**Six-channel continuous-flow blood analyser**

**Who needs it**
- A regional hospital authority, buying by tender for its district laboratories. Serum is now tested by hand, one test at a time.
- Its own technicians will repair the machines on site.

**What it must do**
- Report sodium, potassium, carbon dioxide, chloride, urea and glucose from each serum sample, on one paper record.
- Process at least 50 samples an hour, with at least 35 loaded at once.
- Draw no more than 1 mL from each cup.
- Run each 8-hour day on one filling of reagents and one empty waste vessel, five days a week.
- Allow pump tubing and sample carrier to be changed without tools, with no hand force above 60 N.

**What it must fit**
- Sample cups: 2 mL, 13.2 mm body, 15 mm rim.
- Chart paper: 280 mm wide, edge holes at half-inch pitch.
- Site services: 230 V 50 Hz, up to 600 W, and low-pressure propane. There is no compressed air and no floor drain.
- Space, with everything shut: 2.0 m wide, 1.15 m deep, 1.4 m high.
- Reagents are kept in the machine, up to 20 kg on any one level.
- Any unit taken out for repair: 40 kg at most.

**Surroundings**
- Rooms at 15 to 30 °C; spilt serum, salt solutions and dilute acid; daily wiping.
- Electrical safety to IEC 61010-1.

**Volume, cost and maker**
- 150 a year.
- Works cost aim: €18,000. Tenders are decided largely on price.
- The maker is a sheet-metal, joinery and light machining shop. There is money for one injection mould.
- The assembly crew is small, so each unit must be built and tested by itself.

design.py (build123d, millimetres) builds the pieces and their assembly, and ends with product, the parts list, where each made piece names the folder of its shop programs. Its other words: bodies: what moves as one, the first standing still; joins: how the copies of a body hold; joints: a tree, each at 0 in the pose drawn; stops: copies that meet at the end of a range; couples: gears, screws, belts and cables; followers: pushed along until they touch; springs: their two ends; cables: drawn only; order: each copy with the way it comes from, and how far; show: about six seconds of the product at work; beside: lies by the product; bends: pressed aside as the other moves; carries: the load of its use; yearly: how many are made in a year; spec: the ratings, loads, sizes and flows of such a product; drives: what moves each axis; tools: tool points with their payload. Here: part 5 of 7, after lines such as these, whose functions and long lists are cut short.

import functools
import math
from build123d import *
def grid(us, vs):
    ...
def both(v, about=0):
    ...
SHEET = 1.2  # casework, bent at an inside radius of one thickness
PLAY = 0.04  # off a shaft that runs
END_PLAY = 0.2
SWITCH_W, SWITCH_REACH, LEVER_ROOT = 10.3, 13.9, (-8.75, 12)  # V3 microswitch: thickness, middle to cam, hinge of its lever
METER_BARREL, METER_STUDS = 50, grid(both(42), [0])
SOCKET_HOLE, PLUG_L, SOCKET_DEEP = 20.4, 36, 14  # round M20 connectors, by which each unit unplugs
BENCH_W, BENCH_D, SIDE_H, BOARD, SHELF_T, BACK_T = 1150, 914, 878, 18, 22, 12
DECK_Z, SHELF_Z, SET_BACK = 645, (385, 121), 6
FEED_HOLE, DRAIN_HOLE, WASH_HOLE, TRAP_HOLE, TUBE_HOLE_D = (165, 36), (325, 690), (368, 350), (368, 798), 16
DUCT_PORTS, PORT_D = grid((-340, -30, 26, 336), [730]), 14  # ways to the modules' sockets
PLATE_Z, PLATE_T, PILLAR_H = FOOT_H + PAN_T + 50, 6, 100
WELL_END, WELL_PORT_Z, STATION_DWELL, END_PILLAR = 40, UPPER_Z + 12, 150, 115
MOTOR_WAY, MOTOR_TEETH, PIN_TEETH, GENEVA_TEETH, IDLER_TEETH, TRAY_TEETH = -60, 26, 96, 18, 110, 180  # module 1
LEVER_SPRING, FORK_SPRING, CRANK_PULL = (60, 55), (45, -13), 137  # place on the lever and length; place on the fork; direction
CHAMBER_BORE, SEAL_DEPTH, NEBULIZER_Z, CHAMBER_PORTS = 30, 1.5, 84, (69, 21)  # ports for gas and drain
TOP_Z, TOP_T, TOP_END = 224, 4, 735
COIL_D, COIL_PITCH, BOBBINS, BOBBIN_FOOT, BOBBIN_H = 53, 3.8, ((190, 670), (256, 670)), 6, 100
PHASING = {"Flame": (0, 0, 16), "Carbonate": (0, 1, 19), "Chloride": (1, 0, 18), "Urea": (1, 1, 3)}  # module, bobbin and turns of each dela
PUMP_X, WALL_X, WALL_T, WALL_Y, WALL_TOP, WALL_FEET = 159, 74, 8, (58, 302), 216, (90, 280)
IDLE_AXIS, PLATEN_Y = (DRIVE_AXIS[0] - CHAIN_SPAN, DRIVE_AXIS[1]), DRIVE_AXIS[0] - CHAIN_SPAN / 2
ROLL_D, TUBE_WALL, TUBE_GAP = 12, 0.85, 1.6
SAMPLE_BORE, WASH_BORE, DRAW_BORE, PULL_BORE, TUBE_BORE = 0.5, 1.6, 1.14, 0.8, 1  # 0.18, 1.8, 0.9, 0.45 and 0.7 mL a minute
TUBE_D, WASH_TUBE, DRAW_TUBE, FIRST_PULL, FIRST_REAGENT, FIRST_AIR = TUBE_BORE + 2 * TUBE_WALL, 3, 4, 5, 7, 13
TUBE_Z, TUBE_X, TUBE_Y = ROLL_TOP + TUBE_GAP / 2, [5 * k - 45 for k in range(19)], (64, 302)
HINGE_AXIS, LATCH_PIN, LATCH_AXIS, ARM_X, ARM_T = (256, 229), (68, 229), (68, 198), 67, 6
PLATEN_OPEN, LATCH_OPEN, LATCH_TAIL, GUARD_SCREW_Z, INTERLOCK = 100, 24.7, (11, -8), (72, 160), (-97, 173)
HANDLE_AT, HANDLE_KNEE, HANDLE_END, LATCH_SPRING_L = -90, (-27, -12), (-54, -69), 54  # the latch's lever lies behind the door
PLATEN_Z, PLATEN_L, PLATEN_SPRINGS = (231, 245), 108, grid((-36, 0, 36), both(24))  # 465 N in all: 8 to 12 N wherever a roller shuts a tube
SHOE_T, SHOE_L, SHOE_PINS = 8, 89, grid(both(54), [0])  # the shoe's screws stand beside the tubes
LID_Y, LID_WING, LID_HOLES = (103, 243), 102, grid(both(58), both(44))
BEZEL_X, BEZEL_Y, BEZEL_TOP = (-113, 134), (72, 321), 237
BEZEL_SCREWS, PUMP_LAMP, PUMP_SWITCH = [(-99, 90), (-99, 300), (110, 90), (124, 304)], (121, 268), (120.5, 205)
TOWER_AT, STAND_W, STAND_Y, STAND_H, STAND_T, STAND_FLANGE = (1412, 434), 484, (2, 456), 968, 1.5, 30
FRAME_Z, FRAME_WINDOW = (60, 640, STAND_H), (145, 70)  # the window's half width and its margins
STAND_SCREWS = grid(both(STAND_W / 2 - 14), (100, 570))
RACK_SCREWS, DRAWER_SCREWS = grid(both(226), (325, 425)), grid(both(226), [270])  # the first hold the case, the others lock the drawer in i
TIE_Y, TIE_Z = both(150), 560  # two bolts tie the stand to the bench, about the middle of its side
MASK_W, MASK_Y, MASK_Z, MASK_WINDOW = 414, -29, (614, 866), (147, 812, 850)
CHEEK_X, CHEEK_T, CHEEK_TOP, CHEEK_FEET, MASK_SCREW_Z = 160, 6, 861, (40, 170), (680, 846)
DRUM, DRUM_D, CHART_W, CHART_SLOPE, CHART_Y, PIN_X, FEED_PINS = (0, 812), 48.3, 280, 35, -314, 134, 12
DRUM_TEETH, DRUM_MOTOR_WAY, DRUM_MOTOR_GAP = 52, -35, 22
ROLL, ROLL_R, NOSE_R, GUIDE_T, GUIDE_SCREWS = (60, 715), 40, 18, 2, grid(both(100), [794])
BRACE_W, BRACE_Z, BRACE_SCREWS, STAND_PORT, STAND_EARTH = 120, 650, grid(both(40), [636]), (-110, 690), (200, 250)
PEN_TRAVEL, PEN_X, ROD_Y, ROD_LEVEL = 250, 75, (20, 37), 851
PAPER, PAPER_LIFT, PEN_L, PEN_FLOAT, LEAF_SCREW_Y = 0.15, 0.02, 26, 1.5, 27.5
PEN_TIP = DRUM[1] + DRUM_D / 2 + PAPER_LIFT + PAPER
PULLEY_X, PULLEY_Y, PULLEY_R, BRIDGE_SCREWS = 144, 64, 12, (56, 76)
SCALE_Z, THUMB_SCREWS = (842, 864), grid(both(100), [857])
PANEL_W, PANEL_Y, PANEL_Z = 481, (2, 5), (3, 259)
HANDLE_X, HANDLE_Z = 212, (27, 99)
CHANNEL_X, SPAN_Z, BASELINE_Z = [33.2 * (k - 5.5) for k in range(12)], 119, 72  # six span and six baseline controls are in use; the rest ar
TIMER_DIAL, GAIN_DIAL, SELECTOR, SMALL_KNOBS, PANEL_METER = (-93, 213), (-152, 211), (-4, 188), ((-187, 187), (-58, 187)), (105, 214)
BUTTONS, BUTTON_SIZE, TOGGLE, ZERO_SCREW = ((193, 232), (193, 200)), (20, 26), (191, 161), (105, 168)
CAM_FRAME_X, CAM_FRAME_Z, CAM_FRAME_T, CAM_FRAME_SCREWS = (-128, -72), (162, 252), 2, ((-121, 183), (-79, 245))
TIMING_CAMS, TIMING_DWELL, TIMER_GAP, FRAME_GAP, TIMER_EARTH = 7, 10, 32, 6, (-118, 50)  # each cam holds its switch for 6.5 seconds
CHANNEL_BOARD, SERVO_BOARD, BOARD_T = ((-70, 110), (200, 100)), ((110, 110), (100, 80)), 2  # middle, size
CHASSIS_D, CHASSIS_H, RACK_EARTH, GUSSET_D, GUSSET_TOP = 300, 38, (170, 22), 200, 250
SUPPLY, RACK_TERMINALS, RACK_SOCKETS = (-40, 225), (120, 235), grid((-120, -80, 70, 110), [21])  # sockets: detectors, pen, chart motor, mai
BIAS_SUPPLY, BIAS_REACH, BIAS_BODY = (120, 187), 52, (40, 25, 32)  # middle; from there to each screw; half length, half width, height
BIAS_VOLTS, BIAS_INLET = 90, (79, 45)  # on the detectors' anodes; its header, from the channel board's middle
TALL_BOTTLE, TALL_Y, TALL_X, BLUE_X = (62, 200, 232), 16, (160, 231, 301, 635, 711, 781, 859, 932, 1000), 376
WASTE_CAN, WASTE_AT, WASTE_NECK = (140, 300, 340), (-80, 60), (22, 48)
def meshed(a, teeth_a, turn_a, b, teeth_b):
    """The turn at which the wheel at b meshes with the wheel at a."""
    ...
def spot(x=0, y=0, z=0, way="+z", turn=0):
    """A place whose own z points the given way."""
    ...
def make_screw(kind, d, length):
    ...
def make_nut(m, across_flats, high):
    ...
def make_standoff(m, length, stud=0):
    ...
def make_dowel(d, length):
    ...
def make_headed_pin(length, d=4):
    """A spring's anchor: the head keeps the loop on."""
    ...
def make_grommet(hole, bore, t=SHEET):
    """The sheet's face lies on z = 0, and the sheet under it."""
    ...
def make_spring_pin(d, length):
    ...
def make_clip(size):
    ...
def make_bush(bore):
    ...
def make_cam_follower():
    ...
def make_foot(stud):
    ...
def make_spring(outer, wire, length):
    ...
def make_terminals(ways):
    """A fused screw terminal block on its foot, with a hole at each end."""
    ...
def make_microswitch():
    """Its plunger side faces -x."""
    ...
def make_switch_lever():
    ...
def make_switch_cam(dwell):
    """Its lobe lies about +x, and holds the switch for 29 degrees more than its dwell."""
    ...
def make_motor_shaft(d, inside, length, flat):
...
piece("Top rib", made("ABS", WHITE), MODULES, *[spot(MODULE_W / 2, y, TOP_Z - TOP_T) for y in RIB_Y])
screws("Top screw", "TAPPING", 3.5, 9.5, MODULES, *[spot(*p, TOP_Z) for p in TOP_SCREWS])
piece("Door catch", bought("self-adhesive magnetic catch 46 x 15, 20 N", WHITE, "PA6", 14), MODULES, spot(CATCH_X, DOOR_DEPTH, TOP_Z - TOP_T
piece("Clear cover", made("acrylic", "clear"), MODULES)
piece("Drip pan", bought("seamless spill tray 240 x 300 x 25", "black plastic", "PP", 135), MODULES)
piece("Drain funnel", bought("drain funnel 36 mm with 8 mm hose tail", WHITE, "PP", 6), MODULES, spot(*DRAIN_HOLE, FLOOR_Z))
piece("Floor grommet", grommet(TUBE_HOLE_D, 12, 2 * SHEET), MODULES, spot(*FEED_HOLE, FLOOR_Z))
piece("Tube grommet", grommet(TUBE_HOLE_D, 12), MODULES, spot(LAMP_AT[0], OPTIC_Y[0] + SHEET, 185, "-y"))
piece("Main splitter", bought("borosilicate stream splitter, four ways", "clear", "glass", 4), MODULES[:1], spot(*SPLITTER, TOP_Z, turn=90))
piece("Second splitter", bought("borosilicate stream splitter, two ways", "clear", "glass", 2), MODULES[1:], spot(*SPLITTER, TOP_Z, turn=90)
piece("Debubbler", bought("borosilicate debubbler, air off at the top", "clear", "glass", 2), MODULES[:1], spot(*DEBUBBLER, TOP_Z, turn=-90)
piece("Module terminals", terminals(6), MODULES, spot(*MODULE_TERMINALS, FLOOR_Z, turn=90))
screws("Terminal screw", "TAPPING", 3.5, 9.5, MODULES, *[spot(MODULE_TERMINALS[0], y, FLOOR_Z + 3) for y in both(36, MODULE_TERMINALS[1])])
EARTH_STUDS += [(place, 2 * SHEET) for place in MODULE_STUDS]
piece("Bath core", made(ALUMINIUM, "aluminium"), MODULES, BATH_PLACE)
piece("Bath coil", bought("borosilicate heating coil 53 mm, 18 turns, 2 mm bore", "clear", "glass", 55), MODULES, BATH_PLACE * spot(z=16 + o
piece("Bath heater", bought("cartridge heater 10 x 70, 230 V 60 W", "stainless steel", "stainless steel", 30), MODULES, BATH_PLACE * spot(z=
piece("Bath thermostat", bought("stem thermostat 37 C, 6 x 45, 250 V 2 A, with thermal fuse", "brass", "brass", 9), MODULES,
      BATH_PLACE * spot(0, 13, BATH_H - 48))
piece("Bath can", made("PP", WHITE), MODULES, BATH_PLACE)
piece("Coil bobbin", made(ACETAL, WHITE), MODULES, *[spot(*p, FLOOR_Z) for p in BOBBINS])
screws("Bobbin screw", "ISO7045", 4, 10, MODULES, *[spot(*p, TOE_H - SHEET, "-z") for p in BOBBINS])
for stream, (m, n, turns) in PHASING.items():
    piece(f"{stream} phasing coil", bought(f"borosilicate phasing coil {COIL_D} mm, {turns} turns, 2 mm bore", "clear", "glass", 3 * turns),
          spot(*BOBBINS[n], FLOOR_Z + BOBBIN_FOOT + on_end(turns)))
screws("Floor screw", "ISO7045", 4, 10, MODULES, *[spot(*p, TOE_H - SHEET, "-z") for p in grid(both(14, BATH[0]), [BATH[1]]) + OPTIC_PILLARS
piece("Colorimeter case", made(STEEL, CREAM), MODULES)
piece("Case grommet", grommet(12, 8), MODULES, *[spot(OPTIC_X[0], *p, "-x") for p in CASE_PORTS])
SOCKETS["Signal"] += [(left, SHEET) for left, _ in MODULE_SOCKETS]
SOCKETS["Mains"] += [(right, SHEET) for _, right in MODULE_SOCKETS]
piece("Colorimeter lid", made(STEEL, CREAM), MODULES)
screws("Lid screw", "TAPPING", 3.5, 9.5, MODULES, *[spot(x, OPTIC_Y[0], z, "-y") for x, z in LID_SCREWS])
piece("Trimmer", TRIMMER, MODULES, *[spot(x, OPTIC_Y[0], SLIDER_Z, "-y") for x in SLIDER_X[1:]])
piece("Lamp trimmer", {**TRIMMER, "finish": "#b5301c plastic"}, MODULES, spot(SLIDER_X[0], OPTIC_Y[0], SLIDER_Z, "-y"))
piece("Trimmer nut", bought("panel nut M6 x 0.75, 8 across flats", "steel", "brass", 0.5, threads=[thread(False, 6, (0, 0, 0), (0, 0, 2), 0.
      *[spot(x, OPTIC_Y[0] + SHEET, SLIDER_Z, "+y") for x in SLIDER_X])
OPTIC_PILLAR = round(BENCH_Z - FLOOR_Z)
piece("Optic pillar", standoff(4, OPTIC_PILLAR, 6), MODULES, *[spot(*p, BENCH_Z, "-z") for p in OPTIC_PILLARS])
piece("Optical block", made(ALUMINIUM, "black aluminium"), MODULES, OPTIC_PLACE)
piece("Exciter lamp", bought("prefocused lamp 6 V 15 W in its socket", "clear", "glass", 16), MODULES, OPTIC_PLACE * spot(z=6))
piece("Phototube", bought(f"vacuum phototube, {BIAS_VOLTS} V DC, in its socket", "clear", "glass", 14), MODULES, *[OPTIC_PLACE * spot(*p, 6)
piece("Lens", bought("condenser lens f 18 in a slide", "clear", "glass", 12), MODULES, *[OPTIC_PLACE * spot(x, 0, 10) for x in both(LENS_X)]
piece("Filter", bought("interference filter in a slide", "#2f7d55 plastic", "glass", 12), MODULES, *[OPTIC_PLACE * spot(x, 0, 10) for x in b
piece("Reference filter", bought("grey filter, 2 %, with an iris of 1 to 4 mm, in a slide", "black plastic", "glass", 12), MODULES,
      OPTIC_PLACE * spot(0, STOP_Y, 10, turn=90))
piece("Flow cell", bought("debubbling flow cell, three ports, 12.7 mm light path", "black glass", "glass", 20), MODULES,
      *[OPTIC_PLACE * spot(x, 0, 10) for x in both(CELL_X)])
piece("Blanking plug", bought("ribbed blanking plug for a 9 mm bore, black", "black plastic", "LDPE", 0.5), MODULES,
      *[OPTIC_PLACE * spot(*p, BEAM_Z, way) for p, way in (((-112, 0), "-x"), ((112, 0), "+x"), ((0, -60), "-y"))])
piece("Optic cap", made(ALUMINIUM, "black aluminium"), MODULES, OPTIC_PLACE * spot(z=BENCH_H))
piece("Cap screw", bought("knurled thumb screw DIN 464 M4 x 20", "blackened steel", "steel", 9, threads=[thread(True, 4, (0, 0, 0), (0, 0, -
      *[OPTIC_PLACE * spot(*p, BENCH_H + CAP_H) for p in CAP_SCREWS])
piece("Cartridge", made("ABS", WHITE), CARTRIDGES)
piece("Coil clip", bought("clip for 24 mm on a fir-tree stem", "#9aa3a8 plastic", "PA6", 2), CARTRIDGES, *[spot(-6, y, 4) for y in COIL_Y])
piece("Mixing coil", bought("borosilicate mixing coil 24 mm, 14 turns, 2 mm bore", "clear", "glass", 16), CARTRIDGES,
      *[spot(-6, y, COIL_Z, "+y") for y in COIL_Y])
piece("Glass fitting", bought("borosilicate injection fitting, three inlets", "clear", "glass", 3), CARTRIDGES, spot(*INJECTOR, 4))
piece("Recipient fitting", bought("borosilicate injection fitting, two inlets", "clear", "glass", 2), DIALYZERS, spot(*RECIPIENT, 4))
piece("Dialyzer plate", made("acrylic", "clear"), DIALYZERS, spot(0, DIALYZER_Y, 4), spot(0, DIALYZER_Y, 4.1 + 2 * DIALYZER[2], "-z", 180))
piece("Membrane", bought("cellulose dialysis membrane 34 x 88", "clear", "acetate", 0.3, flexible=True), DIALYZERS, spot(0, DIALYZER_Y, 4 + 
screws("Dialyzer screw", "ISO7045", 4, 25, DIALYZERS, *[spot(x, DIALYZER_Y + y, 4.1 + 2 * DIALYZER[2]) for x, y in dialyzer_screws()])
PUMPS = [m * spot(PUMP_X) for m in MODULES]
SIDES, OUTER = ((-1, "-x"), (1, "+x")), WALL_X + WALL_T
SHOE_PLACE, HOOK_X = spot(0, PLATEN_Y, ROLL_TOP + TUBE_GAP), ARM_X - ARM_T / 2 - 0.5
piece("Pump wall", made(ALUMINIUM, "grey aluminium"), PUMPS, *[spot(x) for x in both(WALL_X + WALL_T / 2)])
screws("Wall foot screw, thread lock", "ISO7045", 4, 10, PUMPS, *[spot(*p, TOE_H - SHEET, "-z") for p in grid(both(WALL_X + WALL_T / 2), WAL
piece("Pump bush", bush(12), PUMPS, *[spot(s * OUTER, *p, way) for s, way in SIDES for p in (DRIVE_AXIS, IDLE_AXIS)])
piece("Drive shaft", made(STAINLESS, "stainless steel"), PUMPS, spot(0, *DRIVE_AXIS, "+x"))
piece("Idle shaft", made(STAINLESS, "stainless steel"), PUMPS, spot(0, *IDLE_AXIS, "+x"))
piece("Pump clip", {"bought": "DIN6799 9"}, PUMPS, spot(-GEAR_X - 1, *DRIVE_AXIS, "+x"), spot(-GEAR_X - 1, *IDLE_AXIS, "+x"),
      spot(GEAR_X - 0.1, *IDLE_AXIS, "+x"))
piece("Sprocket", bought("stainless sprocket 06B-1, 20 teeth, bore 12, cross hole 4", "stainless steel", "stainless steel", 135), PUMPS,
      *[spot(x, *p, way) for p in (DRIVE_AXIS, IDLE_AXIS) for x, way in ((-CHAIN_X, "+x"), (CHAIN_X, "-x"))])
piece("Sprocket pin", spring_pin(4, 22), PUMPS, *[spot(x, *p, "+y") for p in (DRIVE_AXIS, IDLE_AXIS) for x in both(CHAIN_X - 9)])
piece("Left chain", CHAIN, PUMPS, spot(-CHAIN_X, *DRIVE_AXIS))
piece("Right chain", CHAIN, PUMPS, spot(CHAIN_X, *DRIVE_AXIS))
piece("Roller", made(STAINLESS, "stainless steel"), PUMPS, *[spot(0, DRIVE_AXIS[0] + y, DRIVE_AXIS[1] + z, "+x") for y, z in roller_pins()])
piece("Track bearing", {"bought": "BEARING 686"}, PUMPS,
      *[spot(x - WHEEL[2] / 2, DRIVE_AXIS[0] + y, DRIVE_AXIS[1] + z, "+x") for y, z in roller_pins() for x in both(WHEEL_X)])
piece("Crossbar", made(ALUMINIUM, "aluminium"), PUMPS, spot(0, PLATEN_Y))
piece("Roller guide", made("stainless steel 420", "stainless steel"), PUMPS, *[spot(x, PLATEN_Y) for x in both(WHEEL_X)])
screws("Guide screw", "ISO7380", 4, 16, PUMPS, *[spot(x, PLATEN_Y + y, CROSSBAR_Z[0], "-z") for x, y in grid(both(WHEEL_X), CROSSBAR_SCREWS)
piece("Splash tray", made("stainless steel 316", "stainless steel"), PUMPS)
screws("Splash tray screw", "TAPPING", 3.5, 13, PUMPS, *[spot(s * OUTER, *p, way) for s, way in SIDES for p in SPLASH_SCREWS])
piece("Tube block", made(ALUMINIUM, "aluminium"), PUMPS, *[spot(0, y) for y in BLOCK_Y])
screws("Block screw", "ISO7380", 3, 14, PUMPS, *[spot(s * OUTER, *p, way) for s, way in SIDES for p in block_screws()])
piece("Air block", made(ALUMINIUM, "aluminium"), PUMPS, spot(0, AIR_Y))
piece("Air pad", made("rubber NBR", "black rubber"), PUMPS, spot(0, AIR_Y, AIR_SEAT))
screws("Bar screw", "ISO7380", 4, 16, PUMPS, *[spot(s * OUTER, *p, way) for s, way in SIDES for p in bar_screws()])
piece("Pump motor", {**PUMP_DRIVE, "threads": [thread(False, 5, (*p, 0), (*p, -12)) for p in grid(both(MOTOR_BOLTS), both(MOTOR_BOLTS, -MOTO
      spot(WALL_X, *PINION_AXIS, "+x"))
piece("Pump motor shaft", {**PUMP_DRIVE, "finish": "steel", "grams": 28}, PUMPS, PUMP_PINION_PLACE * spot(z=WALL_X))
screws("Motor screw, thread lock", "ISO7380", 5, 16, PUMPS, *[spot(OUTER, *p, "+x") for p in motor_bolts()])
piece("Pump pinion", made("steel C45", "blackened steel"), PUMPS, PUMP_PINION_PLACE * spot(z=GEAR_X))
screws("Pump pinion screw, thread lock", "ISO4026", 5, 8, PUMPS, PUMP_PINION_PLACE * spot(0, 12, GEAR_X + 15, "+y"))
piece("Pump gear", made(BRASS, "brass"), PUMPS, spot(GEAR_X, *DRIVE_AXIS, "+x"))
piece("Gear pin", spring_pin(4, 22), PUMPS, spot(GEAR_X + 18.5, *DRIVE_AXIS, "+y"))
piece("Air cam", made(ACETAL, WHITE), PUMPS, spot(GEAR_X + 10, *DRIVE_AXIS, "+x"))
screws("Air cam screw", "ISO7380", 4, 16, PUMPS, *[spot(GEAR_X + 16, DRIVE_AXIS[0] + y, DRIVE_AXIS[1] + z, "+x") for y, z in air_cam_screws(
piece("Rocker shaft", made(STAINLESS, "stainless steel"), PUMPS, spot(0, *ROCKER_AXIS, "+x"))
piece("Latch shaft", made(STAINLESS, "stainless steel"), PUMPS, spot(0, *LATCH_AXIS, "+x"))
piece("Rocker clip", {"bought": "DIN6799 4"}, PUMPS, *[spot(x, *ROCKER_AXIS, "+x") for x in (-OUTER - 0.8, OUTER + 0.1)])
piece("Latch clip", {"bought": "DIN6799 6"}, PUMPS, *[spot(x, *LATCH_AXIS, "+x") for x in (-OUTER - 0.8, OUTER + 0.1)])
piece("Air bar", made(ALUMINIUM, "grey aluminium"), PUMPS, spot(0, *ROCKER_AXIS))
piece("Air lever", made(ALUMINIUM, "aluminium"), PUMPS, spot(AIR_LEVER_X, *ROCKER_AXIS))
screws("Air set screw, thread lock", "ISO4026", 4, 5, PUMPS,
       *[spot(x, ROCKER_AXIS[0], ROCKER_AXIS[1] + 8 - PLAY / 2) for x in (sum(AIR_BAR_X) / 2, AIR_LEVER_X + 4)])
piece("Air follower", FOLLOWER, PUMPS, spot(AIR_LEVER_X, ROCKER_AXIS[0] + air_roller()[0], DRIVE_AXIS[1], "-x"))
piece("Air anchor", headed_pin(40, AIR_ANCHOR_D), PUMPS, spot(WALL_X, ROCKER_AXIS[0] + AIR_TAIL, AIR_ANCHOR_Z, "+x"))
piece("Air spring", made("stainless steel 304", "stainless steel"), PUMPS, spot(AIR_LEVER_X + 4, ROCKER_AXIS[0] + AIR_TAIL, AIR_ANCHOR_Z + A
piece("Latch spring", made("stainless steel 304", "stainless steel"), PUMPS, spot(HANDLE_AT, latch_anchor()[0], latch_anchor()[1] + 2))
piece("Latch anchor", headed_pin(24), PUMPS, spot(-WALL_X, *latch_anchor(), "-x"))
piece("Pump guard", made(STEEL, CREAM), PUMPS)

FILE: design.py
screws("Guard screw", "ISO7045", 4, 8, PUMPS, *[spot(x, WALL_Y[0] - SHEET, z, "-y") for x, z in grid(both(WALL_X + WALL_T / 2), GUARD_SCREW_Z)])
pump_tube = lambda bore: bought(f"PVC pump tube {bore} x {TUBE_WALL} with two collars and end nipples", "#e9d9b4 plastic", "soft PVC, rubber-like", 2,
                                flexible=True, tube=bore + 2 * TUBE_WALL)
piece("Sample pump tube", pump_tube(SAMPLE_BORE), PUMPS, *[spot(x, 0, TUBE_Z, "+y") for x in TUBE_X[:WASH_TUBE]])
piece("Wash pump tube", pump_tube(WASH_BORE), PUMPS, spot(TUBE_X[WASH_TUBE], 0, TUBE_Z, "+y"))
piece("Draw pump tube", pump_tube(DRAW_BORE), PUMPS, spot(TUBE_X[DRAW_TUBE], 0, TUBE_Z, "+y"))
piece("Cell pump tube", pump_tube(PULL_BORE), PUMPS, *[spot(x, 0, TUBE_Z, "+y") for x in TUBE_X[FIRST_PULL:FIRST_REAGENT]])
piece("Pump tube", pump_tube(TUBE_BORE), PUMPS, *[spot(x, 0, TUBE_Z, "+y") for x in TUBE_X[FIRST_REAGENT:]])
PUMP_TUBES = "Sample pump tube", "Wash pump tube", "Draw pump tube", "Cell pump tube", "Pump tube"
piece("Platen", made(ALUMINIUM, "grey aluminium"), PUMPS, spot(0, PLATEN_Y))
piece("Platen shoe", made(ALUMINIUM, "grey aluminium"), PUMPS, SHOE_PLACE)
piece("Platen spring", made("stainless steel 304", "stainless steel"), PUMPS, *[SHOE_PLACE * spot(*p, SHOE_T - 3) for p in PLATEN_SPRINGS])
piece("Shoe screw, thread lock", bought("shoulder screw 6 x 12, M5 x 7", "steel", "steel", 6, threads=[thread(True, 5, (0, 0, -12), (0, 0, -19))]), PUMPS,
      *[SHOE_PLACE * spot(*p, SHOE_T + 12) for p in SHOE_PINS])
piece("Platen arm", made("stainless steel 304", "stainless steel"), PUMPS, *[spot(x) for x in both(ARM_X + ARM_T / 2)])
screws("Platen arm screw", "ISO7380", 4, 12, PUMPS, *[spot(s * (ARM_X + ARM_T), y, PLATEN_Z[0] + 6, way) for s, way in SIDES for y in both(30, PLATEN_Y)])
piece("Hinge pin", {"bought": "ISO2338 6x14"}, PUMPS, *[spot(s * (OUTER - 14.5), *HINGE_AXIS, way) for s, way in SIDES])
piece("Latch pin", {"bought": "ISO2338 6x14"}, PUMPS, *[spot(s * (ARM_X + ARM_T - 14), *LATCH_PIN, way) for s, way in SIDES])
piece("Latch hook", made("stainless steel 304", "stainless steel"), PUMPS, *[spot(x, *LATCH_AXIS) for x in both(HOOK_X)])
piece("Hook pin", spring_pin(3, 16), PUMPS, *[spot(x, LATCH_AXIS[0] - 0.5, LATCH_AXIS[1], "-y") for x in both(HOOK_X)])
piece("Latch lever", made("stainless steel 304", "stainless steel"), PUMPS, spot(HANDLE_AT, *LATCH_AXIS))
piece("Latch lever pin", spring_pin(3, 16), PUMPS, spot(HANDLE_AT, *LATCH_AXIS))
piece("Platen cover", made("stainless steel 304", "#9b8d78 paint"), PUMPS)
screws("Platen cover screw", "ISO7380", 3, 8, PUMPS, *[spot(x, PLATEN_Y + y, PLATEN_Z[1] + 1) for x, y in LID_HOLES])
piece("Pump bezel", made("PA12", WHITE), PUMPS)
screws("Bezel screw", "TAPPING", 2.9, 13, PUMPS, *[spot(*p, TOP_Z - TOP_T, "-z") for p in BEZEL_SCREWS])
piece("Pump lamp", PILOT_LAMP, PUMPS, spot(*PUMP_LAMP, BEZEL_TOP))
piece("Platen interlock", bought("plunger door switch 12 mm, flush, 4 mm travel, 250 V 3 A", "black plastic", "PA6", 8,
                                 threads=[thread(True, 12, (0, 0, 0), (0, 0, -12), 1)]), PUMPS, spot(*INTERLOCK, BEZEL_TOP))
piece("Bezel nut", BARREL_NUT, PUMPS, *[spot(*p, BEZEL_TOP - 2.2, "-z", 90) for p in (PUMP_LAMP, INTERLOCK)])
piece("Pump switch", {"bought": "SWITCH rocker", "finish": WHITE}, PUMPS, spot(*PUMP_SWITCH, BEZEL_TOP, turn=90))

TOWER = [spot(*TOWER_AT)]
STAND_MIDDLE, CHEEK_OUT = sum(STAND_Y) / 2, CHEEK_X + CHEEK_T
DRUM_GEAR_X, PEN_PLACE, PULLEY_Z = CHEEK_OUT + 2 + END_PLAY, spot(PEN_X, 0, ROD_LEVEL), CHEEK_TOP - 13.2
DRUM_PINION_PLACE = spot(0, *DRUM_MOTOR, "+x", meshed(DRUM, DRUM_TEETH, 0, DRUM_MOTOR, MOTOR_TEETH))
PEN_STUD = spot(-PULLEY_X, PULLEY_Y, CHEEK_TOP, "-z")
piece("Stand side", made(STEEL, CREAM), TOWER, spot(0, STAND_MIDDLE, turn=180), spot(0, STAND_MIDDLE))
piece("Stand frame", made(STEEL, CREAM), TOWER, *[spot(z=z) for z in FRAME_Z])
piece("Fascia", made(STEEL, CREAM), TOWER)
TIES = [spot(-STAND_W / 2, STAND_MIDDLE + y, TIE_Z, "-x") for y in TIE_Y]
TIE_GAP = TOWER_AT[0] - STAND_W // 2 - BENCH_W
piece("Tie spacer", bought(f"spacer 16 x 5.3 x {TIE_GAP}", "aluminium", "aluminium", 10), TOWER, *TIES)
piece("Tie washer", {"bought": "ISO7089 M5"}, TOWER, *[tie * spot(z=TIE_GAP + BOARD) for tie in TIES])
screws("Tie bolt", "ISO7380", 5, 50, TOWER, *[tie * spot(z=TIE_GAP + BOARD + 1) for tie in TIES])
piece("Tie nut", {"bought": "ISO4032 M5"}, TOWER, *[tie * spot(z=-STAND_T, way="-z") for tie in TIES])
piece("Knee panel", made(STEEL, "#2b1d1a paint"), TOWER, spot(0, STAND_Y[0] - SHEET))
piece("Stand back", made(STEEL, CREAM), TOWER, spot(0, STAND_Y[1]))
screws("Stand screw", "TAPPING", 3.5, 9.5, TOWER, *[spot(x, y, z, way) for y, way in ((STAND_Y[0] - SHEET, "-y"), (STAND_Y[1] + SHEET, "+y"))
    for x, z in STAND_SCREWS])
piece("Recorder cheek", made(ALUMINIUM, "aluminium"), TOWER, *[spot(x) for x in both(CHEEK_MIDDLE)])
screws("Cheek screw", "ISO7045", 4, 10, TOWER, *[spot(*p, FRAME_Z[1] - STAND_T, "-z") for p in grid(both(CHEEK_MIDDLE), CHEEK_FEET)])
piece("Drum bush", bush(8), TOWER, spot(-CHEEK_OUT, *DRUM, "-x"), spot(CHEEK_OUT, *DRUM, "+x"))
piece("Drum shaft", made(STAINLESS, "stainless steel"), TOWER, spot(0, *DRUM, "+x"))
piece("Drum tube", made(ALUMINIUM, "aluminium"), TOWER, spot(0, *DRUM, "+x"))
piece("Feed sprocket", bought("pin-feed sprocket, 12 pins at half an inch, bore 8", "black plastic", "POM", 45), TOWER, spot(-PIN_X, *DRUM, "-x"),
      spot(PIN_X, *DRUM, "+x"))
piece("Feed pin", spring_pin(3, 16), TOWER, *[spot(x, *DRUM) for x in both(PIN_X + 13)])
piece("Drum gear", made(ACETAL, WHITE), TOWER, spot(DRUM_GEAR_X, *DRUM, "+x"))
piece("Drum gear pin", spring_pin(3, 20), TOWER, spot(DRUM_GEAR_X + 13, *DRUM))
piece("Drum clip", {"bought": "DIN6799 6"}, TOWER, spot(-CHEEK_OUT - 2.85, *DRUM, "+x"))
CHART_DRIVE = bought("synchronous gear motor 230 V 4 W, 2.5 rpm, 0.4 N m, 49 mm", "zinc steel", "steel", 95)
piece("Chart motor", CHART_DRIVE, TOWER, spot(CHEEK_OUT + DRUM_MOTOR_GAP, *DRUM_MOTOR, "-x", 90 - DRUM_MOTOR_WAY))
piece("Chart motor shaft", {**CHART_DRIVE, "finish": "steel", "grams": 6}, TOWER, DRUM_PINION_PLACE * spot(0, 0, CHEEK_OUT + DRUM_MOTOR_GAP, "-z", 180))
piece("Chart motor pillar", standoff(4, DRUM_MOTOR_GAP, 6), TOWER, *[spot(CHEEK_OUT, *p, "+x") for p in DRUM_MOTOR_EARS])
screws("Chart motor screw", "ISO7045", 4, 8, TOWER, *[spot(CHEEK_OUT + DRUM_MOTOR_GAP + 1, *p, "+x") for p in DRUM_MOTOR_EARS])
piece("Chart pinion", made(BRASS, "brass"), TOWER, DRUM_PINION_PLACE * spot(z=DRUM_GEAR_X))
screws("Chart pinion screw, thread lock", "ISO4026", 3, 6, TOWER, DRUM_PINION_PLACE * spot(0, 8, DRUM_GEAR_X + 13, "+y"))
piece("Roll spindle", made(ALUMINIUM, "aluminium"), TOWER, spot(0, *ROLL, "+x"))
piece("Chart roll", bought("roll of chart paper, 280 wide, perforated", "#ece9e2 plastic", "paper", 900, prop=True), TOWER, spot(0, *ROLL, "+x"))
piece("Chart", bought("length of chart paper, 280 wide, perforated", "#ece9e2 plastic", "paper", 35, prop=True, flexible=True), TOWER)
piece("Pen rod", made(STAINLESS, "stainless steel"), TOWER, spot(-CHEEK_X, ROD_Y[0], ROD_LEVEL, "+x"))
SLIDEWIRE = bought("slidewire potentiometer 1k with its slider, on a mandrel 8 x 320", "copper", "aluminium", 40)
piece("Slidewire", {**SLIDEWIRE, "threads": [thread(False, 4, (0, 0, z), (0, 0, abs(z - 12))) for z in (0, 2 * CHEEK_X)]}, TOWER,
      spot(-CHEEK_X, ROD_Y[1], ROD_LEVEL, "+x"))
piece("Wiper", {**SLIDEWIRE, "finish": "black plastic", "grams": 2}, TOWER, PEN_PLACE * spot(0, ROD_Y[1], 0, "+x"))
screws("Rod screw", "ISO7045", 4, 12, TOWER, *[spot(s * CHEEK_OUT, y, ROD_LEVEL, way) for s, way in ((-1, "-x"), (1, "+x")) for y in ROD_Y])
piece("Pen carriage", made(ACETAL, "black plastic"), TOWER, PEN_PLACE)
screws("Cord screw", "ISO4026", 3, 6, TOWER, PEN_PLACE * spot(0, PULLEY_Y - PULLEY_R, 6.5))
piece("Pen", bought("fibre-tip recorder pen with pointer", "#c8281a plastic", "PP", 2), TOWER, spot(PEN_X, DRUM[0], PEN_TIP))
piece("Pen spring", made("phosphor bronze", "bronze", flexible=True), TOWER, PEN_PLACE)
screws("Pen spring screw", "ISO7045", 3, 8, TOWER, PEN_PLACE * spot(0, LEAF_SCREW_Y, 8.2))
piece("Pen bridge", made(ALUMINIUM, "aluminium"), TOWER, spot(z=CHEEK_TOP))
screws("Bridge screw", "ISO7045", 3, 12, TOWER, *[spot(*p, CHEEK_TOP + PLATE_T) for p in grid(both(CHEEK_MIDDLE), BRIDGE_SCREWS)])
PEN_DRIVE = bought("DC servo gear motor 12 V 0.3 A, 21:1, 280 rpm, 0.08 N m, 25 mm", "zinc steel", "steel", 90)
piece("Pen motor", {**PEN_DRIVE, "threads": [thread(False, 3, (0, y, 0), (0, y, -6)) for y in both(8.5)]}, TOWER,
      spot(PULLEY_X, PULLEY_Y, CHEEK_TOP + PLATE_T, "-z"))
piece("Pen motor shaft", {**PEN_DRIVE, "finish": "steel", "grams": 5}, TOWER, spot(PULLEY_X, PULLEY_Y, CHEEK_TOP + PLATE_T, "-z", 180))
screws("Pen motor screw", "ISO7045", 3, 10, TOWER, *[spot(*p, CHEEK_TOP, "-z") for p in pen_motor_screws()])
piece("Pen pulley", made(BRASS, "brass"), TOWER, *[spot(x, PULLEY_Y, PULLEY_Z) for x in both(PULLEY_X)])
screws("Pulley screw, thread lock", "ISO4026", 3, 3, TOWER, spot(PULLEY_X, PULLEY_Y + 5.5, PULLEY_Z + 9, "+y"))
piece("Pulley stud", made(STAINLESS, "stainless steel"), TOWER, PEN_STUD)
piece("Pulley clip", {"bought": "DIN6799 4"}, TOWER, PEN_STUD * spot(z=13.3))
piece("Recorder mask", made(STEEL, BLACK), TOWER)
piece("Mask screw", bought("knurled thumb screw DIN 464 M3 x 8", "blackened steel", "steel", 4, threads=[thread(True, 3, (0, 0, 0), (0, 0, -8))]), TOWER,
      *[spot(x, MASK_Y, z, "-y") for x, z in grid(both(CHEEK_MIDDLE), MASK_SCREW_Z)])
piece("Scale bar", made(ALUMINIUM, "aluminium"), TOWER, spot(0, MASK_Y + SHEET))
piece("Thumb screw", bought("knurled thumb screw DIN 464 M4 x 6", "chrome", "brass", 8, threads=[thread(True, 4, (0, 0, 0), (0, 0, -6))]), TOWER,
      *[spot(x, MASK_Y, z, "-y") for x, z in THUMB_SCREWS])
piece("Chart guide", made("aluminium 5052-H32", CREAM), TOWER)
piece("Guide brace", made("aluminium 5052-H32", CREAM), TOWER)
screws("Chart guide screw", "TAPPING", 3.5, 9.5, TOWER, *[spot(x, MASK_Y + SHEET, z, "+y") for x, z in GUIDE_SCREWS + BRACE_SCREWS])
piece("Stand grommet", grommet(30, 24), TOWER, spot(STAND_PORT[0], STAND_Y[1] + SHEET, STAND_PORT[1], "+y"))
STAND_STUD = TOWER[0] * spot(*STAND_EARTH, FRAME_Z[1] - STAND_T, "-z")
EARTH_STUDS += [(STAND_STUD, STAND_T)]

RACK = [spot(*TOWER_AT, STAND_H)]
ON_PANEL, BEHIND_PANEL = (lambda p, out=0: spot(p[0], PANEL_Y[0] - out, p[1], "-y")), (lambda p: spot(p[0], PANEL_Y[1], p[1], "-y"))
TIMER_PLACE, CAM_START = spot(TIMER_DIAL[0], 0, TIMER_DIAL[1], "+y"), CAM_FRAME_Y[0] + CAM_FRAME_T
CAM_PLACES = [TIMER_PLACE * spot(z=CAM_START + 2.2 + SWITCH_W * k, turn=120 + 60 * k) for k in range(TIMING_CAMS)]
SWITCH_PLACES = [spot(TIMER_DIAL[0], CAM_START + SWITCH_W * (k + 0.5), SWITCH_Z, "-y", -90) for k in range(TIMING_CAMS)]
BOARD_POSTS, BOARD_Z = board_holes(CHANNEL_BOARD) + board_holes(SERVO_BOARD), SHEET + 12
piece("Programmer case", made(STEEL, CREAM), RACK)
piece("Programmer back", made(STEEL, CREAM), RACK)
piece("Rack chassis", made("galvanised steel DX51D", "zinc steel"), RACK)
screws("Rack screw", "TAPPING", 3.5, 9.5, RACK, *[spot(*p, -STAND_T, "-z") for p in RACK_SCREWS])
screws("Drawer screw", "TAPPING", 3.5, 9.5, RACK, *[spot(*p, -STAND_T, "-z") for p in DRAWER_SCREWS])
piece("Left gusset", made("galvanised steel DX51D", "zinc steel"), RACK)
piece("Right gusset", made("galvanised steel DX51D", "zinc steel"), RACK)
piece("Control panel", made("aluminium 5052-H32", "#f3eedd paint"), RACK)
piece("Rack handle", bought("bow handle, 72 between its M4 holes", "aluminium", "aluminium", 30,
                            threads=[thread(False, 4, (0, y, 0), (0, y, 10)) for y in both(36)]), RACK,
      *[ON_PANEL((x, sum(HANDLE_Z) / 2)) for x in both(HANDLE_X)])
screws("Handle screw", "ISO7045", 4, 10, RACK, *[spot(x, PANEL_Y[1] + SHEET, z, "+y") for x, z in grid(both(HANDLE_X), HANDLE_Z)])
piece("Potentiometer", bought("ten-turn potentiometer 10k, M10 bush, 1/4 in shaft", "#3d5f8f plastic", "PBT", 22, threads=BUSH_THREAD), RACK,
      *map(BEHIND_PANEL, POTS))
piece("Selector switch", bought("rotary switch, 1 pole, 12 ways, M10 bush", "black plastic", "PA6", 16, threads=BUSH_THREAD), RACK, BEHIND_PANEL(SELECTOR))
piece("Control nut", CONTROL_NUT, RACK, *map(ON_PANEL, POTS + [SELECTOR, TOGGLE]))
piece("Counting dial", bought("turns-counting dial with brake, 1/4 in shaft", "#c9c6bb plastic", "aluminium", 16), RACK,
      *[ON_PANEL(p, 0.3) for p in grid(CHANNEL_X, [SPAN_Z])])
piece("Baseline knob", bought("push-on skirted knob 26 mm, 1/4 in shaft", "black plastic", "bakelite", 7), RACK,
      *[ON_PANEL(p, 0.3) for p in grid(CHANNEL_X[2:], [BASELINE_Z])])
piece("Selector knob", bought("push-on skirted knob 32 mm, 1/4 in shaft", "black plastic", "bakelite", 10), RACK, ON_PANEL(SELECTOR, 0.3))
piece("Small knob", bought("push-on knob 19 mm, 1/4 in shaft", WHITE, "ABS", 3), RACK, *[ON_PANEL(p, 0.3) for p in SMALL_KNOBS])
piece("Gain dial", bought("vernier dial 42 mm, 1/4 in shaft", "chrome", "aluminium", 30), RACK, ON_PANEL(GAIN_DIAL, 0.3))
piece("Panel meter", METER_CASE, RACK, ON_PANEL(PANEL_METER))
piece("Meter nut", {"bought": "ISO4032 M3"}, RACK, *[BEHIND_PANEL(PANEL_METER) * spot(*p, 0, "-z") for p in METER_STUDS])
piece("Panel meter dial", METER_DIAL, RACK, ON_PANEL(PANEL_METER))
piece("Stop button", bought("latching stop button, lit, snap-in 20 x 26, 250 V 5 A", "#b5452c plastic", "PC V0", 18), RACK, ON_PANEL(BUTTONS[0]))
piece("Run button", bought("push button, lit, snap-in 20 x 26, 250 V 5 A", "#c9c2b2 plastic", "PC V0", 18), RACK, ON_PANEL(BUTTONS[1]))
piece("Chart switch", bought("toggle switch, M10 bush, 250 V 3 A", "chrome", "brass", 12, threads=BUSH_THREAD), RACK, BEHIND_PANEL(TOGGLE))
piece("Cam frame", made(STEEL, "zinc steel"), RACK)
screws("Cam frame screw", "ISO7045", 4, 16, RACK, *map(ON_PANEL, CAM_FRAME_SCREWS))
piece("Cam frame spacer", bought("spacer 8 x 4.3 x 6", "aluminium", "aluminium", 0.6), RACK, *[spot(x, PANEL_Y[1], z, "+y") for x, z in CAM_FRAME_SCREWS])
piece("Cam frame nut", {"bought": "ISO4032 M4"}, RACK, *[spot(x, CAM_START, z, "+y") for x, z in CAM_FRAME_SCREWS],
      *[spot(x, CAM_FRAME_Y[1] - CAM_FRAME_T, z, "-y") for x, z in TIMER_EARS])
piece("Timer bush", bush(8), RACK, TIMER_PLACE * spot(z=CAM_START), TIMER_PLACE * spot(z=CAM_FRAME_Y[1] - CAM_FRAME_T, way="-z"))
piece("Timer shaft", made(STAINLESS, "stainless steel"), RACK, TIMER_PLACE)
piece("Timing cam", made(ACETAL, WHITE), RACK, *CAM_PLACES)
piece("Timer dial", made(ALUMINIUM, "aluminium"), RACK, ON_PANEL(TIMER_DIAL, 0.5))
piece("Timer coupling", made(BRASS, "brass"), RACK, TIMER_PLACE * spot(z=CAM_FRAME_Y[1] + 4.5))
screws("Timer set screw", "ISO4026", 3, 6, RACK, *[place * spot(0, 10 - PLAY / 2, 7, "+y") for place in CAM_PLACES],
       ON_PANEL(TIMER_DIAL, 0.5) * spot(0, 10 - PLAY / 2, 12, "+y"),
       *[TIMER_PLACE * spot(0, r, CAM_FRAME_Y[1] + 4.5 + z, "+y") for r, z in ((10 - PLAY / 2, 6), (8, 19))])
piece("Cam switch", MICROSWITCH, RACK, *SWITCH_PLACES)
piece("Cam switch lever", SWITCH_LEVER, RACK, *SWITCH_PLACES)
piece("Switch spacer", bought("nylon spacer 6 x 3.2 x 4.4", WHITE, "PA6", 0.1), RACK,
      *[spot(x, CAM_START + TIMING_CAMS * SWITCH_W, z, "+y") for x, z in SWITCH_SCREWS])
piece("Switch screw", bought("long pan head screw M3 x 85", "zinc steel", "steel", 4, threads=[thread(True, 3, (0, 0, -55), (0, 0, -85))]), RACK,
      *[spot(x, CAM_FRAME_Y[1], z, "+y") for x, z in SWITCH_SCREWS])
piece("Switch nut", {"bought": "ISO4032 M3"}, RACK, *[spot(x, CAM_FRAME_Y[0], z, "-y") for x, z in SWITCH_SCREWS])
TIMER_DRIVE = bought("synchronous gear motor 230 V 4 W, 1 rpm, 0.6 N m, 49 mm", "zinc steel", "steel", 95)
piece("Timer motor", TIMER_DRIVE, RACK, TIMER_PLACE * spot(0, 0, CAM_FRAME_Y[1] + TIMER_GAP, "-z", 90))
piece("Timer motor shaft", {**TIMER_DRIVE, "finish": "steel", "grams": 6}, RACK, TIMER_PLACE * spot(0, 0, CAM_FRAME_Y[1] + TIMER_GAP, "-z", 180))
piece("Timer pillar", standoff(4, TIMER_GAP, 6), RACK, *[spot(x, CAM_FRAME_Y[1], z, "+y") for x, z in TIMER_EARS])
screws("Timer motor screw", "ISO7045", 4, 8, RACK, *[spot(x, CAM_FRAME_Y[1] + TIMER_GAP + 1, z, "+y") for x, z in TIMER_EARS])
piece("Board post", {"bought": "STANDOFF M3x12"}, RACK, *[spot(*p, SHEET) for p in BOARD_POSTS])
piece("Channel board", made("FR4", "green plastic"), RACK, spot(*CHANNEL_BOARD[0], BOARD_Z))
piece("Servo board", made("FR4", "green plastic"), RACK, spot(*SERVO_BOARD[0], BOARD_Z))
screws("Board screw", "ISO7045", 3, 8, RACK, *[spot(*p, BOARD_Z + BOARD_T) for p in BOARD_POSTS])
piece("Power supply", bought("enclosed power supply 230 V to 12 V 2 A, fused", "aluminium", "aluminium", 330), RACK, spot(*SUPPLY, BOARD_Z))
piece("Bias supply", bought(f"encapsulated linear power supply 230 V to {BIAS_VOLTS} V DC 1 mA, regulated to 0.1 %, limited to 2 mA, isolated, class II, fused",
                            "black plastic", "PBT V0", 190), RACK, spot(*BIAS_SUPPLY, BOARD_Z))
piece("Rack terminals", terminals(6), RACK, spot(*RACK_TERMINALS, BOARD_Z))
RACK_STUD, TIMER_STUD = RACK[0] * spot(RACK_EARTH[0], CHASSIS_D, RACK_EARTH[1], "+y"), RACK[0] * spot(*TIMER_EARTH, CAM_FRAME_Z[0], "-z")
EARTH_STUDS += [(RACK_STUD, SHEET), (TIMER_STUD, CAM_FRAME_T)]
RACK_PLUGS = [RACK[0] * spot(x, CHASSIS_D, z, "+y") for x, z in RACK_SOCKETS]

SOCKETS["Signal"] += [(place, SHEET) for place in RACK_PLUGS[:2]]
SOCKETS["Mains"] += [(place, SHEET) for place in RACK_PLUGS[2:]]
piece("Unit post", {"bought": "STANDOFF M4x12"}, RACK, *[spot(*p, SHEET) for p in rack_unit_screws()])
screws("Rack unit screw", "ISO7045", 4, 10, RACK, *[spot(*p, BOARD_Z + 3) for p in rack_unit_screws()])

STORES, (UPPER, LOWER) = [Location()], SHELF_Z
REAGENT = bought("reagent bottle, 2 L, part full", "#e6e2d8 plastic", "HDPE", 1500, prop=True)
piece("Reagent bottle", REAGENT, STORES, *[spot(x, TALL_Y, UPPER) for x in TALL_X])
piece("Blue reagent bottle", {**REAGENT, "finish": "#5f97ad plastic"}, STORES, spot(BLUE_X, TALL_Y, UPPER))
piece("Indicator bottle", bought("reagent bottle, 250 mL", "#dd7d62 plastic", "HDPE", 280, prop=True), STORES, spot(455, 56, UPPER))
piece("Clear bottle", bought("reagent bottle, 500 mL", "#ece6da plastic", "HDPE", 420, prop=True), STORES, spot(524, 58, UPPER), spot(476, 138, UPPER))
piece("Small amber bottle", bought("amber glass bottle, 150 mL", "#3a160e plastic", "glass", 250, prop=True), STORES, spot(582, 40, UPPER))
piece("Amber bottle", bought("amber glass bottle, 1 L", "#24100c plastic", "glass", 1300, prop=True), STORES, spot(1082, 100, UPPER))
piece("Stock bottle", bought("amber glass bottle, 1.5 L", "#2e120c plastic", "glass", 1900, prop=True), STORES, spot(655, 95, LOWER))
piece("Dark canister", bought("reagent canister, 1.5 L", "#2a1210 plastic", "HDPE", 1400, prop=True), STORES, spot(461, 35, LOWER))
piece("Waste can", bought("waste canister, 12 L", "#d9dad6 plastic", "HDPE", 600, prop=True), STORES, spot(*WASTE_AT))
piece("Waste cap", bought("push-on cap with a hose hole, 48 mm", "#5f8fb0 plastic", "PP", 8, prop=True), STORES,
      spot(*WASTE_AT) * spot(*WASTE_NECK, WASTE_CAN[2] + 12))
piece("Wash canister", bought("wash water canister, 5 L", "#cfd0cc plastic", "HDPE", 4000, prop=True), STORES, spot(-42, 480))
screws("Earth stud", "ISO7045", 4, 10, STORES, *[place for place, _ in EARTH_STUDS])
piece("Earth washer", bought("spring lock washer M4, DIN 127 B, 4.1 x 7.6 x 0.9", "zinc steel", "spring steel", 0.2), STORES,
      *[place * spot(z=-t, way="-z") for place, t in EARTH_STUDS])
piece("Earth nut", {"bought": "ISO4032 M4"}, STORES, *[place * spot(z=-t - 0.9, way="-z") for place, t in EARTH_STUDS])
screws("Bond screw", "ISO7045", 4, 6, STORES, *[place * spot(z=0.9) for place in BONDS])

piece("Bond washer", PIECES["Earth washer"], STORES, *BONDS)
for kind, poles in (("Mains", "6 poles and leading earth, 250 V 10 A"), ("Signal", "24 poles, 140 V DC 5 A")):
    places = [place for place, _ in SOCKETS[kind]]
    piece(f"{kind} socket", bought(f"keyed round panel connector M20, {poles}", "black plastic", "PA6 V0", 14,
                                   threads=[thread(True, 20, (0, 0, 0), (0, 0, -SOCKET_DEEP), 1)]), STORES, *places)
    piece(f"{kind} lead plug", bought(f"keyed round bayonet plug with cable grip, {poles}", "black plastic", "PA6 V0", 22), STORES, *places)
    piece(f"{kind} socket nut", bought("panel nut M20 x 1, 24 across flats", "black plastic", "PA6", 1, threads=[thread(False, 20, (0, 0, 0), (0, 0, 3), 1)]),
          STORES, *[place * spot(z=-t, way="-z") for place, t in SOCKETS[kind]])
piece("Drain trap", bought("vented bottle trap 60 x 190, tails for 4 mm hose, filled with water", WHITE, "PP", 420), STORES, spot(*TRAP_HOLE, UPPER))
piece("Check valve", bought("in-line check valve for 6 mm tube, opens at 5 mbar", "chrome", "brass", 90), STORES,
      spot(62, 46, UPPER + 9.5, turn=38) * spot(way="+x"))

if __name__ == "__main__":
    assembly = Compound(children=[
        *placed("Left side", make_left_side()),  # Left side
        *placed("Right side", make_right_side()),  # Right side
        *placed("Deck", make_deck()),  # Deck
        *placed("Deck rail", make_deck_rail()),  # Deck rail
        *placed("Shelf", make_shelf()),  # Shelf
        *placed("Shelf lip", make_shelf_lip()),  # Shelf lip
        *placed("Plinth", make_plinth()),  # Plinth
        *placed("Bench back", make_bench_back()),  # Bench back
        *placed("Back screw", make_screw("TAPPING", 3.5, 38)),  # Back screw
        *placed("Duct", make_duct()),  # Duct
        *placed("Duct lid", make_duct_lid()),  # Duct lid
        *placed("Duct screw", make_screw("TAPPING", 3.5, 13)),  # Duct screw
        *placed("Mains terminals", make_terminals(8)),  # Mains terminals
        *placed("Contactor", make_contactor()),  # Contactor
        *placed("Isolator", make_isolator()),  # Isolator
        *placed("Lamp transformer", make_lamp_transformer()),  # Lamp transformer
        *placed("Duct unit screw", make_screw("TAPPING", 3.5, 16)),  # Duct unit screw
        *placed("Cord gland", make_cord_gland()),  # Cord gland
        *placed("Mains plug", make_mains_plug()),  # Mains plug
        *placed("Gland nut", make_nut(16, 22, 5)),  # Gland nut
        *placed("Meter pod", make_meter_pod()),  # Meter pod
        *placed("Pod screw", make_screw("TAPPING", 2.9, 9.5)),  # Pod screw
        *placed("Phasing meter", make_meter_case()),  # Phasing meter
        *placed("Phasing meter dial", make_meter_dial()),  # Phasing meter dial
        *placed("Side box", make_side_box()),  # Side box
        *placed("Box grommet", make_grommet(30, 24)),  # Box grommet
        *placed("Duct grommet", make_grommet(20, 15)),  # Duct grommet
        *placed("Side flap", make_side_flap()),  # Side flap
        *placed("Fixed hinge leaf", make_hinge_leaf(True)),  # Fixed hinge leaf
        *placed("Flap hinge leaf", make_hinge_leaf(False)),  # Flap hinge leaf
        *placed("Box screw", make_screw("TAPPING", 3.5, 16)),  # Box screw
        *placed("Compressor", make_compressor()),  # Compressor
        *placed("Gas valve", make_gas_valve()),  # Gas valve
        *placed("Sampler pan", make_sampler_pan()),  # Sampler pan
        *placed("Sampler foot", make_foot(8)),  # Sampler foot
        *placed("Low pillar", make_standoff(4, 50)),  # Low pillar
        *placed("Mechanism plate", make_mechanism_plate()),  # Mechanism plate
        *placed("Pillar", make_standoff(4, PILLAR_H, 6)),  # Pillar
        *placed("Top plate", make_top_plate()),  # Top plate
        *placed("Plate screw", make_screw("ISO7045", 4, 12)),  # Plate screw
        *placed("Plate bush", make_bush(8)),  # Plate bush
        *placed("Tray column", make_tray_column()),  # Tray column
        *placed("Tray shaft", make_tray_shaft()),  # Tray shaft
        *placed("Tray gear", make_tray_gear()),  # Tray gear
        *placed("Tray hub", make_tray_hub()),  # Tray hub
        *placed("Tray pin", make_spring_pin(3, 20)),  # Tray pin
        *placed("Tray key", make_dowel(4, 10)),  # Tray key
        *placed("Shaft clip", make_clip(6)),  # Shaft clip
        *placed("Sample tray", make_sample_tray()),  # Sample tray
        *placed("Tray knob", make_tray_knob()),  # Tray knob
        *placed("Cup", make_cup()),  # Cup
        *placed("Spare cup", make_cup()),  # Spare cup
        *placed("Stop peg", make_stop_peg()),  # Stop peg
        *placed("Gear stud", make_gear_stud()),  # Gear stud
        *placed("Idler gear", make_idler_gear()),  # Idler gear
        *placed("Geneva pinion", make_geneva_pinion()),  # Geneva pinion
        *placed("Geneva wheel", make_geneva_wheel()),  # Geneva wheel
        *placed("Stud clip", make_clip(4)),  # Stud clip
        *placed("Camshaft", make_camshaft()),  # Camshaft
        *placed("Pin gear", make_pin_gear()),  # Pin gear
        *placed("Geneva pin", make_dowel(6, 14)),  # Geneva pin
        *placed("Locking disc", make_locking_disc()),  # Locking disc
        *placed("Disc screw", make_screw("ISO7045", 4, 14)),  # Disc screw
        *placed("Lift cam", make_lift_cam()),  # Lift cam
        *placed("Swing cam", make_swing_cam()),  # Swing cam
        *placed("Cam pin", make_spring_pin(3, 20)),  # Cam pin
        *placed("Sampler motor", make_sampler_motor()),  # Sampler motor
        *placed("Sampler motor shaft", make_motor_shaft(7, 9.5, 26, 18)),  # Sampler motor shaft
        *placed("Motor pinion", make_motor_pinion()),  # Motor pinion
        *placed("Pinion screw, thread lock", make_screw("ISO4026", 3, 6)),  # Pinion screw, thread lock
        *placed("Fork post", make_fork_post()),  # Fork post
        *placed("Lever stud", make_lever_stud()),  # Lever stud
        *placed("Lift fork", make_lift_fork()),  # Lift fork
        *placed("Fork pin", make_dowel(4, 10)),  # Fork pin
        *placed("Spring post", make_headed_pin(16)),  # Spring post
        *placed("Spring anchor", make_headed_pin(30)),  # Spring anchor
        *placed("Cam follower", make_cam_follower()),  # Cam follower
        *placed("Fork spring", make_spring(10, 1.1, FORK_SPRING_L)),  # Fork spring
        *placed("Swing lever", make_swing_lever()),  # Swing lever
        *placed("Lever spring", make_spring(7, 0.7, LEVER_SPRING[1])),  # Lever spring
        *placed("Probe rod", make_probe_rod()),  # Probe rod
        *placed("Lift spool", make_lift_spool()),  # Lift spool
        *placed("Swing link", make_swing_link()),  # Swing link
        *placed("Rod pin", make_spring_pin(3, 16)),  # Rod pin
        *placed("Link pin", make_dowel(4, 75)),  # Link pin
        *placed("Swing sleeve", make_swing_sleeve()),  # Swing sleeve
        *placed("Swing crank", make_swing_crank()),  # Swing crank
        *placed("Crank pin", make_headed_pin(24)),  # Crank pin
        *placed("Probe arm", make_probe_arm()),  # Probe arm
        *placed("Arm screw", make_screw("ISO4026", 3, 6)),  # Arm screw
        *placed("Probe", make_probe()),  # Probe
        *placed("Wash well", make_wash_well()),  # Wash well
        *placed("Wash tail", make_hose_tail(2.4, 2)),  # Wash tail
        *placed("Well screw", make_screw("ISO7045", 3, 12)),  # Well screw
        *placed("Well tail", make_hose_tail()),  # Well tail
        *placed("Station cam", make_switch_cam(STATION_DWELL)),  # Station cam
        *placed("Station cam screw, thread lock", make_screw("ISO4026", 3, 6)),  # Station cam screw, thread lock
        *placed("Station switch", make_microswitch()),  # Station switch
        *placed("Station switch lever", make_switch_lever()),  # Station switch lever
        *placed("End switch", make_microswitch()),  # End switch
        *placed("End switch lever", make_switch_lever()),  # End switch lever
        *placed("End relay", make_end_relay()),  # End relay
        *placed("End pillar", make_standoff(3, END_PILLAR)),  # End pillar
        *placed("End pillar screw", make_screw("ISO7045", 3, 12)),  # End pillar screw
        *placed("Microswitch screw", make_screw("ISO7045", 3, 16)),  # Microswitch screw
        *placed("Buzzer", make_buzzer()),  # Buzzer
        *placed("Buzzer screw", make_screw("ISO7045", 3, 8)),  # Buzzer screw
        *placed("Sampler terminals", make_terminals(6)),  # Sampler terminals
        *placed("Sampler terminal screw", make_screw("ISO7045", 4, 8)),  # Sampler terminal screw
        *placed("Sampler cover", make_sampler_cover()),  # Sampler cover
        *placed("Cover screw", make_screw("ISO7045", 4, 12)),  # Cover screw
        *placed("Sampler hood", make_sampler_hood()),  # Sampler hood
        *placed("Hood screw", make_screw("TAPPING", 3.5, 9.5)),  # Hood screw
        *placed("Rod collar", make_rod_collar()),  # Rod collar
        *placed("Sampler switch", make_sampler_switch()),  # Sampler switch
        *placed("Power key", make_switch_key()),  # Power key
        *placed("Alarm key", make_switch_key()),  # Alarm key
        *placed("Burner case", make_burner_case()),  # Burner case
        *placed("Burner foot", make_foot(6)),  # Burner foot
        *placed("Foot nut", make_nut(4, 7, 3.2)),  # Foot nut
        *placed("Burner cover", make_burner_cover()),  # Burner cover
        *placed("Burner cover screw", make_screw("TAPPING", 3.5, 9.5)),  # Burner cover screw
        *placed("Hatch", make_hatch()),  # Hatch
        *placed("Fuel valve", make_control(20, 34)),  # Fuel valve
        *placed("Fuel knob", make_knob(32, 23, nut=6.5)),  # Fuel knob
        *placed("Burner dais", make_burner_dais()),  # Burner dais
        *placed("Dais grommet", make_grommet(12, 8)),  # Dais grommet
        *placed("Service plate", make_service_plate()),  # Service plate
        *placed("Chimney half", make_chimney_half()),  # Chimney half
        *placed("Chimney shield", make_chimney_shield()),  # Chimney shield
        *placed("Hat post", make_hat_post()),  # Hat post
        *placed("Dais screw", make_screw("ISO7380", 4, 8)),  # Dais screw
        *placed("Spray chamber", make_spray_chamber()),  # Spray chamber
        *placed("Chamber screw", make_screw("ISO7380", 4, 10)),  # Chamber screw
        *placed("Chamber lid", make_chamber_lid()),  # Chamber lid
        *placed("Chamber seal", make_o_ring(CHAMBER_BORE, 2)),  # Chamber seal
        *placed("Chamber lid screw", make_screw("ISO7380", 4, 20)),  # Chamber lid screw
        *placed("Chamber tail", make_hose_tail()),  # Chamber tail
        *placed("Side grommet", make_grommet(PORT_D, 10)),  # Side grommet
        *placed("Flame relay", make_flame_relay()),  # Flame relay
        *placed("Relay nut", make_nut(4, 7, 3.2)),  # Relay nut
        *placed("Nebulizer", make_nebulizer()),  # Nebulizer
        *placed("Burner tube", make_burner_tube()),  # Burner tube
        *placed("Burner head", make_burner_head()),  # Burner head
        *placed("Detector ring", make_detector_ring()),  # Detector ring
        *placed("Flame detector", make_flame_detector()),  # Flame detector
        *placed("Detector screw", make_screw("ISO4026", 4, 10)),  # Detector screw
        *placed("Igniter", make_igniter()),  # Igniter
        *placed("Glass chimney", make_glass_chimney()),  # Glass chimney
        *placed("Flame lamp", make_pilot_lamp()),  # Flame lamp
        *placed("Ignition button", make_push_button()),  # Ignition button
        *placed("Dais nut", make_nut(12, 15, 2.5)),  # Dais nut
        *placed("Trimming tool", make_trimming_tool()),  # Trimming tool
        *placed("Module toe", make_module_toe()),  # Module toe
        *placed("Module shell", make_module_shell()),  # Module shell
        *placed("Module front", make_module_front()),  # Module front
        *placed("Module back", make_module_back()),  # Module back
        *placed("Ledge", make_ledge()),  # Ledge
        *placed("Pivot block", make_pivot_block()),  # Pivot block
        *placed("Door", make_door()),  # Door
        *placed("Door pivot, thread lock", make_shoulder_screw(4, 2, 3, 6)),  # Door pivot, thread lock
        *placed("Door pull", make_door_pull()),  # Door pull
        *placed("Pull screw", make_screw("TAPPING", 2.9, 9.5)),  # Pull screw
        *placed("Module top", make_module_top()),  # Module top
        *placed("Top rib", make_top_rib()),  # Top rib
        *placed("Top screw", make_screw("TAPPING", 3.5, 9.5)),  # Top screw
        *placed("Door catch", make_door_catch()),  # Door catch
        *placed("Clear cover", make_clear_cover()),  # Clear cover
        *placed("Drip pan", make_drip_pan()),  # Drip pan
        *placed("Drain funnel", make_drain_funnel()),  # Drain funnel
        *placed("Floor grommet", make_grommet(TUBE_HOLE_D, 12, 2 * SHEET)),  # Floor grommet
        *placed("Tube grommet", make_grommet(TUBE_HOLE_D, 12)),  # Tube grommet
        *placed("Main splitter", make_glass_fitting(4)),  # Main splitter
        *placed("Second splitter", make_glass_fitting(2)),  # Second splitter
        *placed("Debubbler", make_glass_fitting(2)),  # Debubbler
        *placed("Module terminals", make_terminals(6)),  # Module terminals
        *placed("Terminal screw", make_screw("TAPPING", 3.5, 9.5)),  # Terminal screw
        *placed("Bath core", make_bath_core()),  # Bath core
        *placed("Bath coil", make_glass_coil(52.2, 18)),  # Bath coil
        *placed("Bath heater", make_dowel(10, 70)),  # Bath heater
        *placed("Bath thermostat", make_dowel(6, 45)),  # Bath thermostat
        *placed("Bath can", make_bath_can()),  # Bath can
        *placed("Coil bobbin", make_coil_bobbin()),  # Coil bobbin
        *placed("Flame phasing coil", make_glass_coil(COIL_D, PHASING["Flame"][2])),  # Flame phasing coil
        *placed("Carbonate phasing coil", make_glass_coil(COIL_D, PHASING["Carbonate"][2])),  # Carbonate phasing coil
        *placed("Chloride phasing coil", make_glass_coil(COIL_D, PHASING["Chloride"][2])),  # Chloride phasing coil
        *placed("Urea phasing coil", make_glass_coil(COIL_D, PHASING["Urea"][2])),  # Urea phasing coil
        *placed("Floor screw", make_screw("ISO7045", 4, 10)),  # Floor screw
        *placed("Colorimeter case", make_colorimeter_case()),  # Colorimeter case
        *placed("Case grommet", make_grommet(12, 8)),  # Case grommet
        *placed("Colorimeter lid", make_colorimeter_lid()),  # Colorimeter lid
        *placed("Lid screw", make_screw("TAPPING", 3.5, 9.5)),  # Lid screw
        *placed("Trimmer", make_trimmer()),  # Trimmer
        *placed("Lamp trimmer", make_trimmer()),  # Lamp trimmer
        *placed("Trimmer nut", make_nut(6, 8, 2)),  # Trimmer nut
        *placed("Optic pillar", make_standoff(4, OPTIC_PILLAR, 6)),  # Optic pillar
        *placed("Optical block", make_optical_block()),  # Optical block
        *placed("Exciter lamp", make_bulb(20, 24)),  # Exciter lamp
        *placed("Phototube", make_bulb(17, 20)),  # Phototube
        *placed("Lens", make_optic_slide(7.8, 2)),  # Lens
        *placed("Filter", make_optic_slide(7.8)),  # Filter
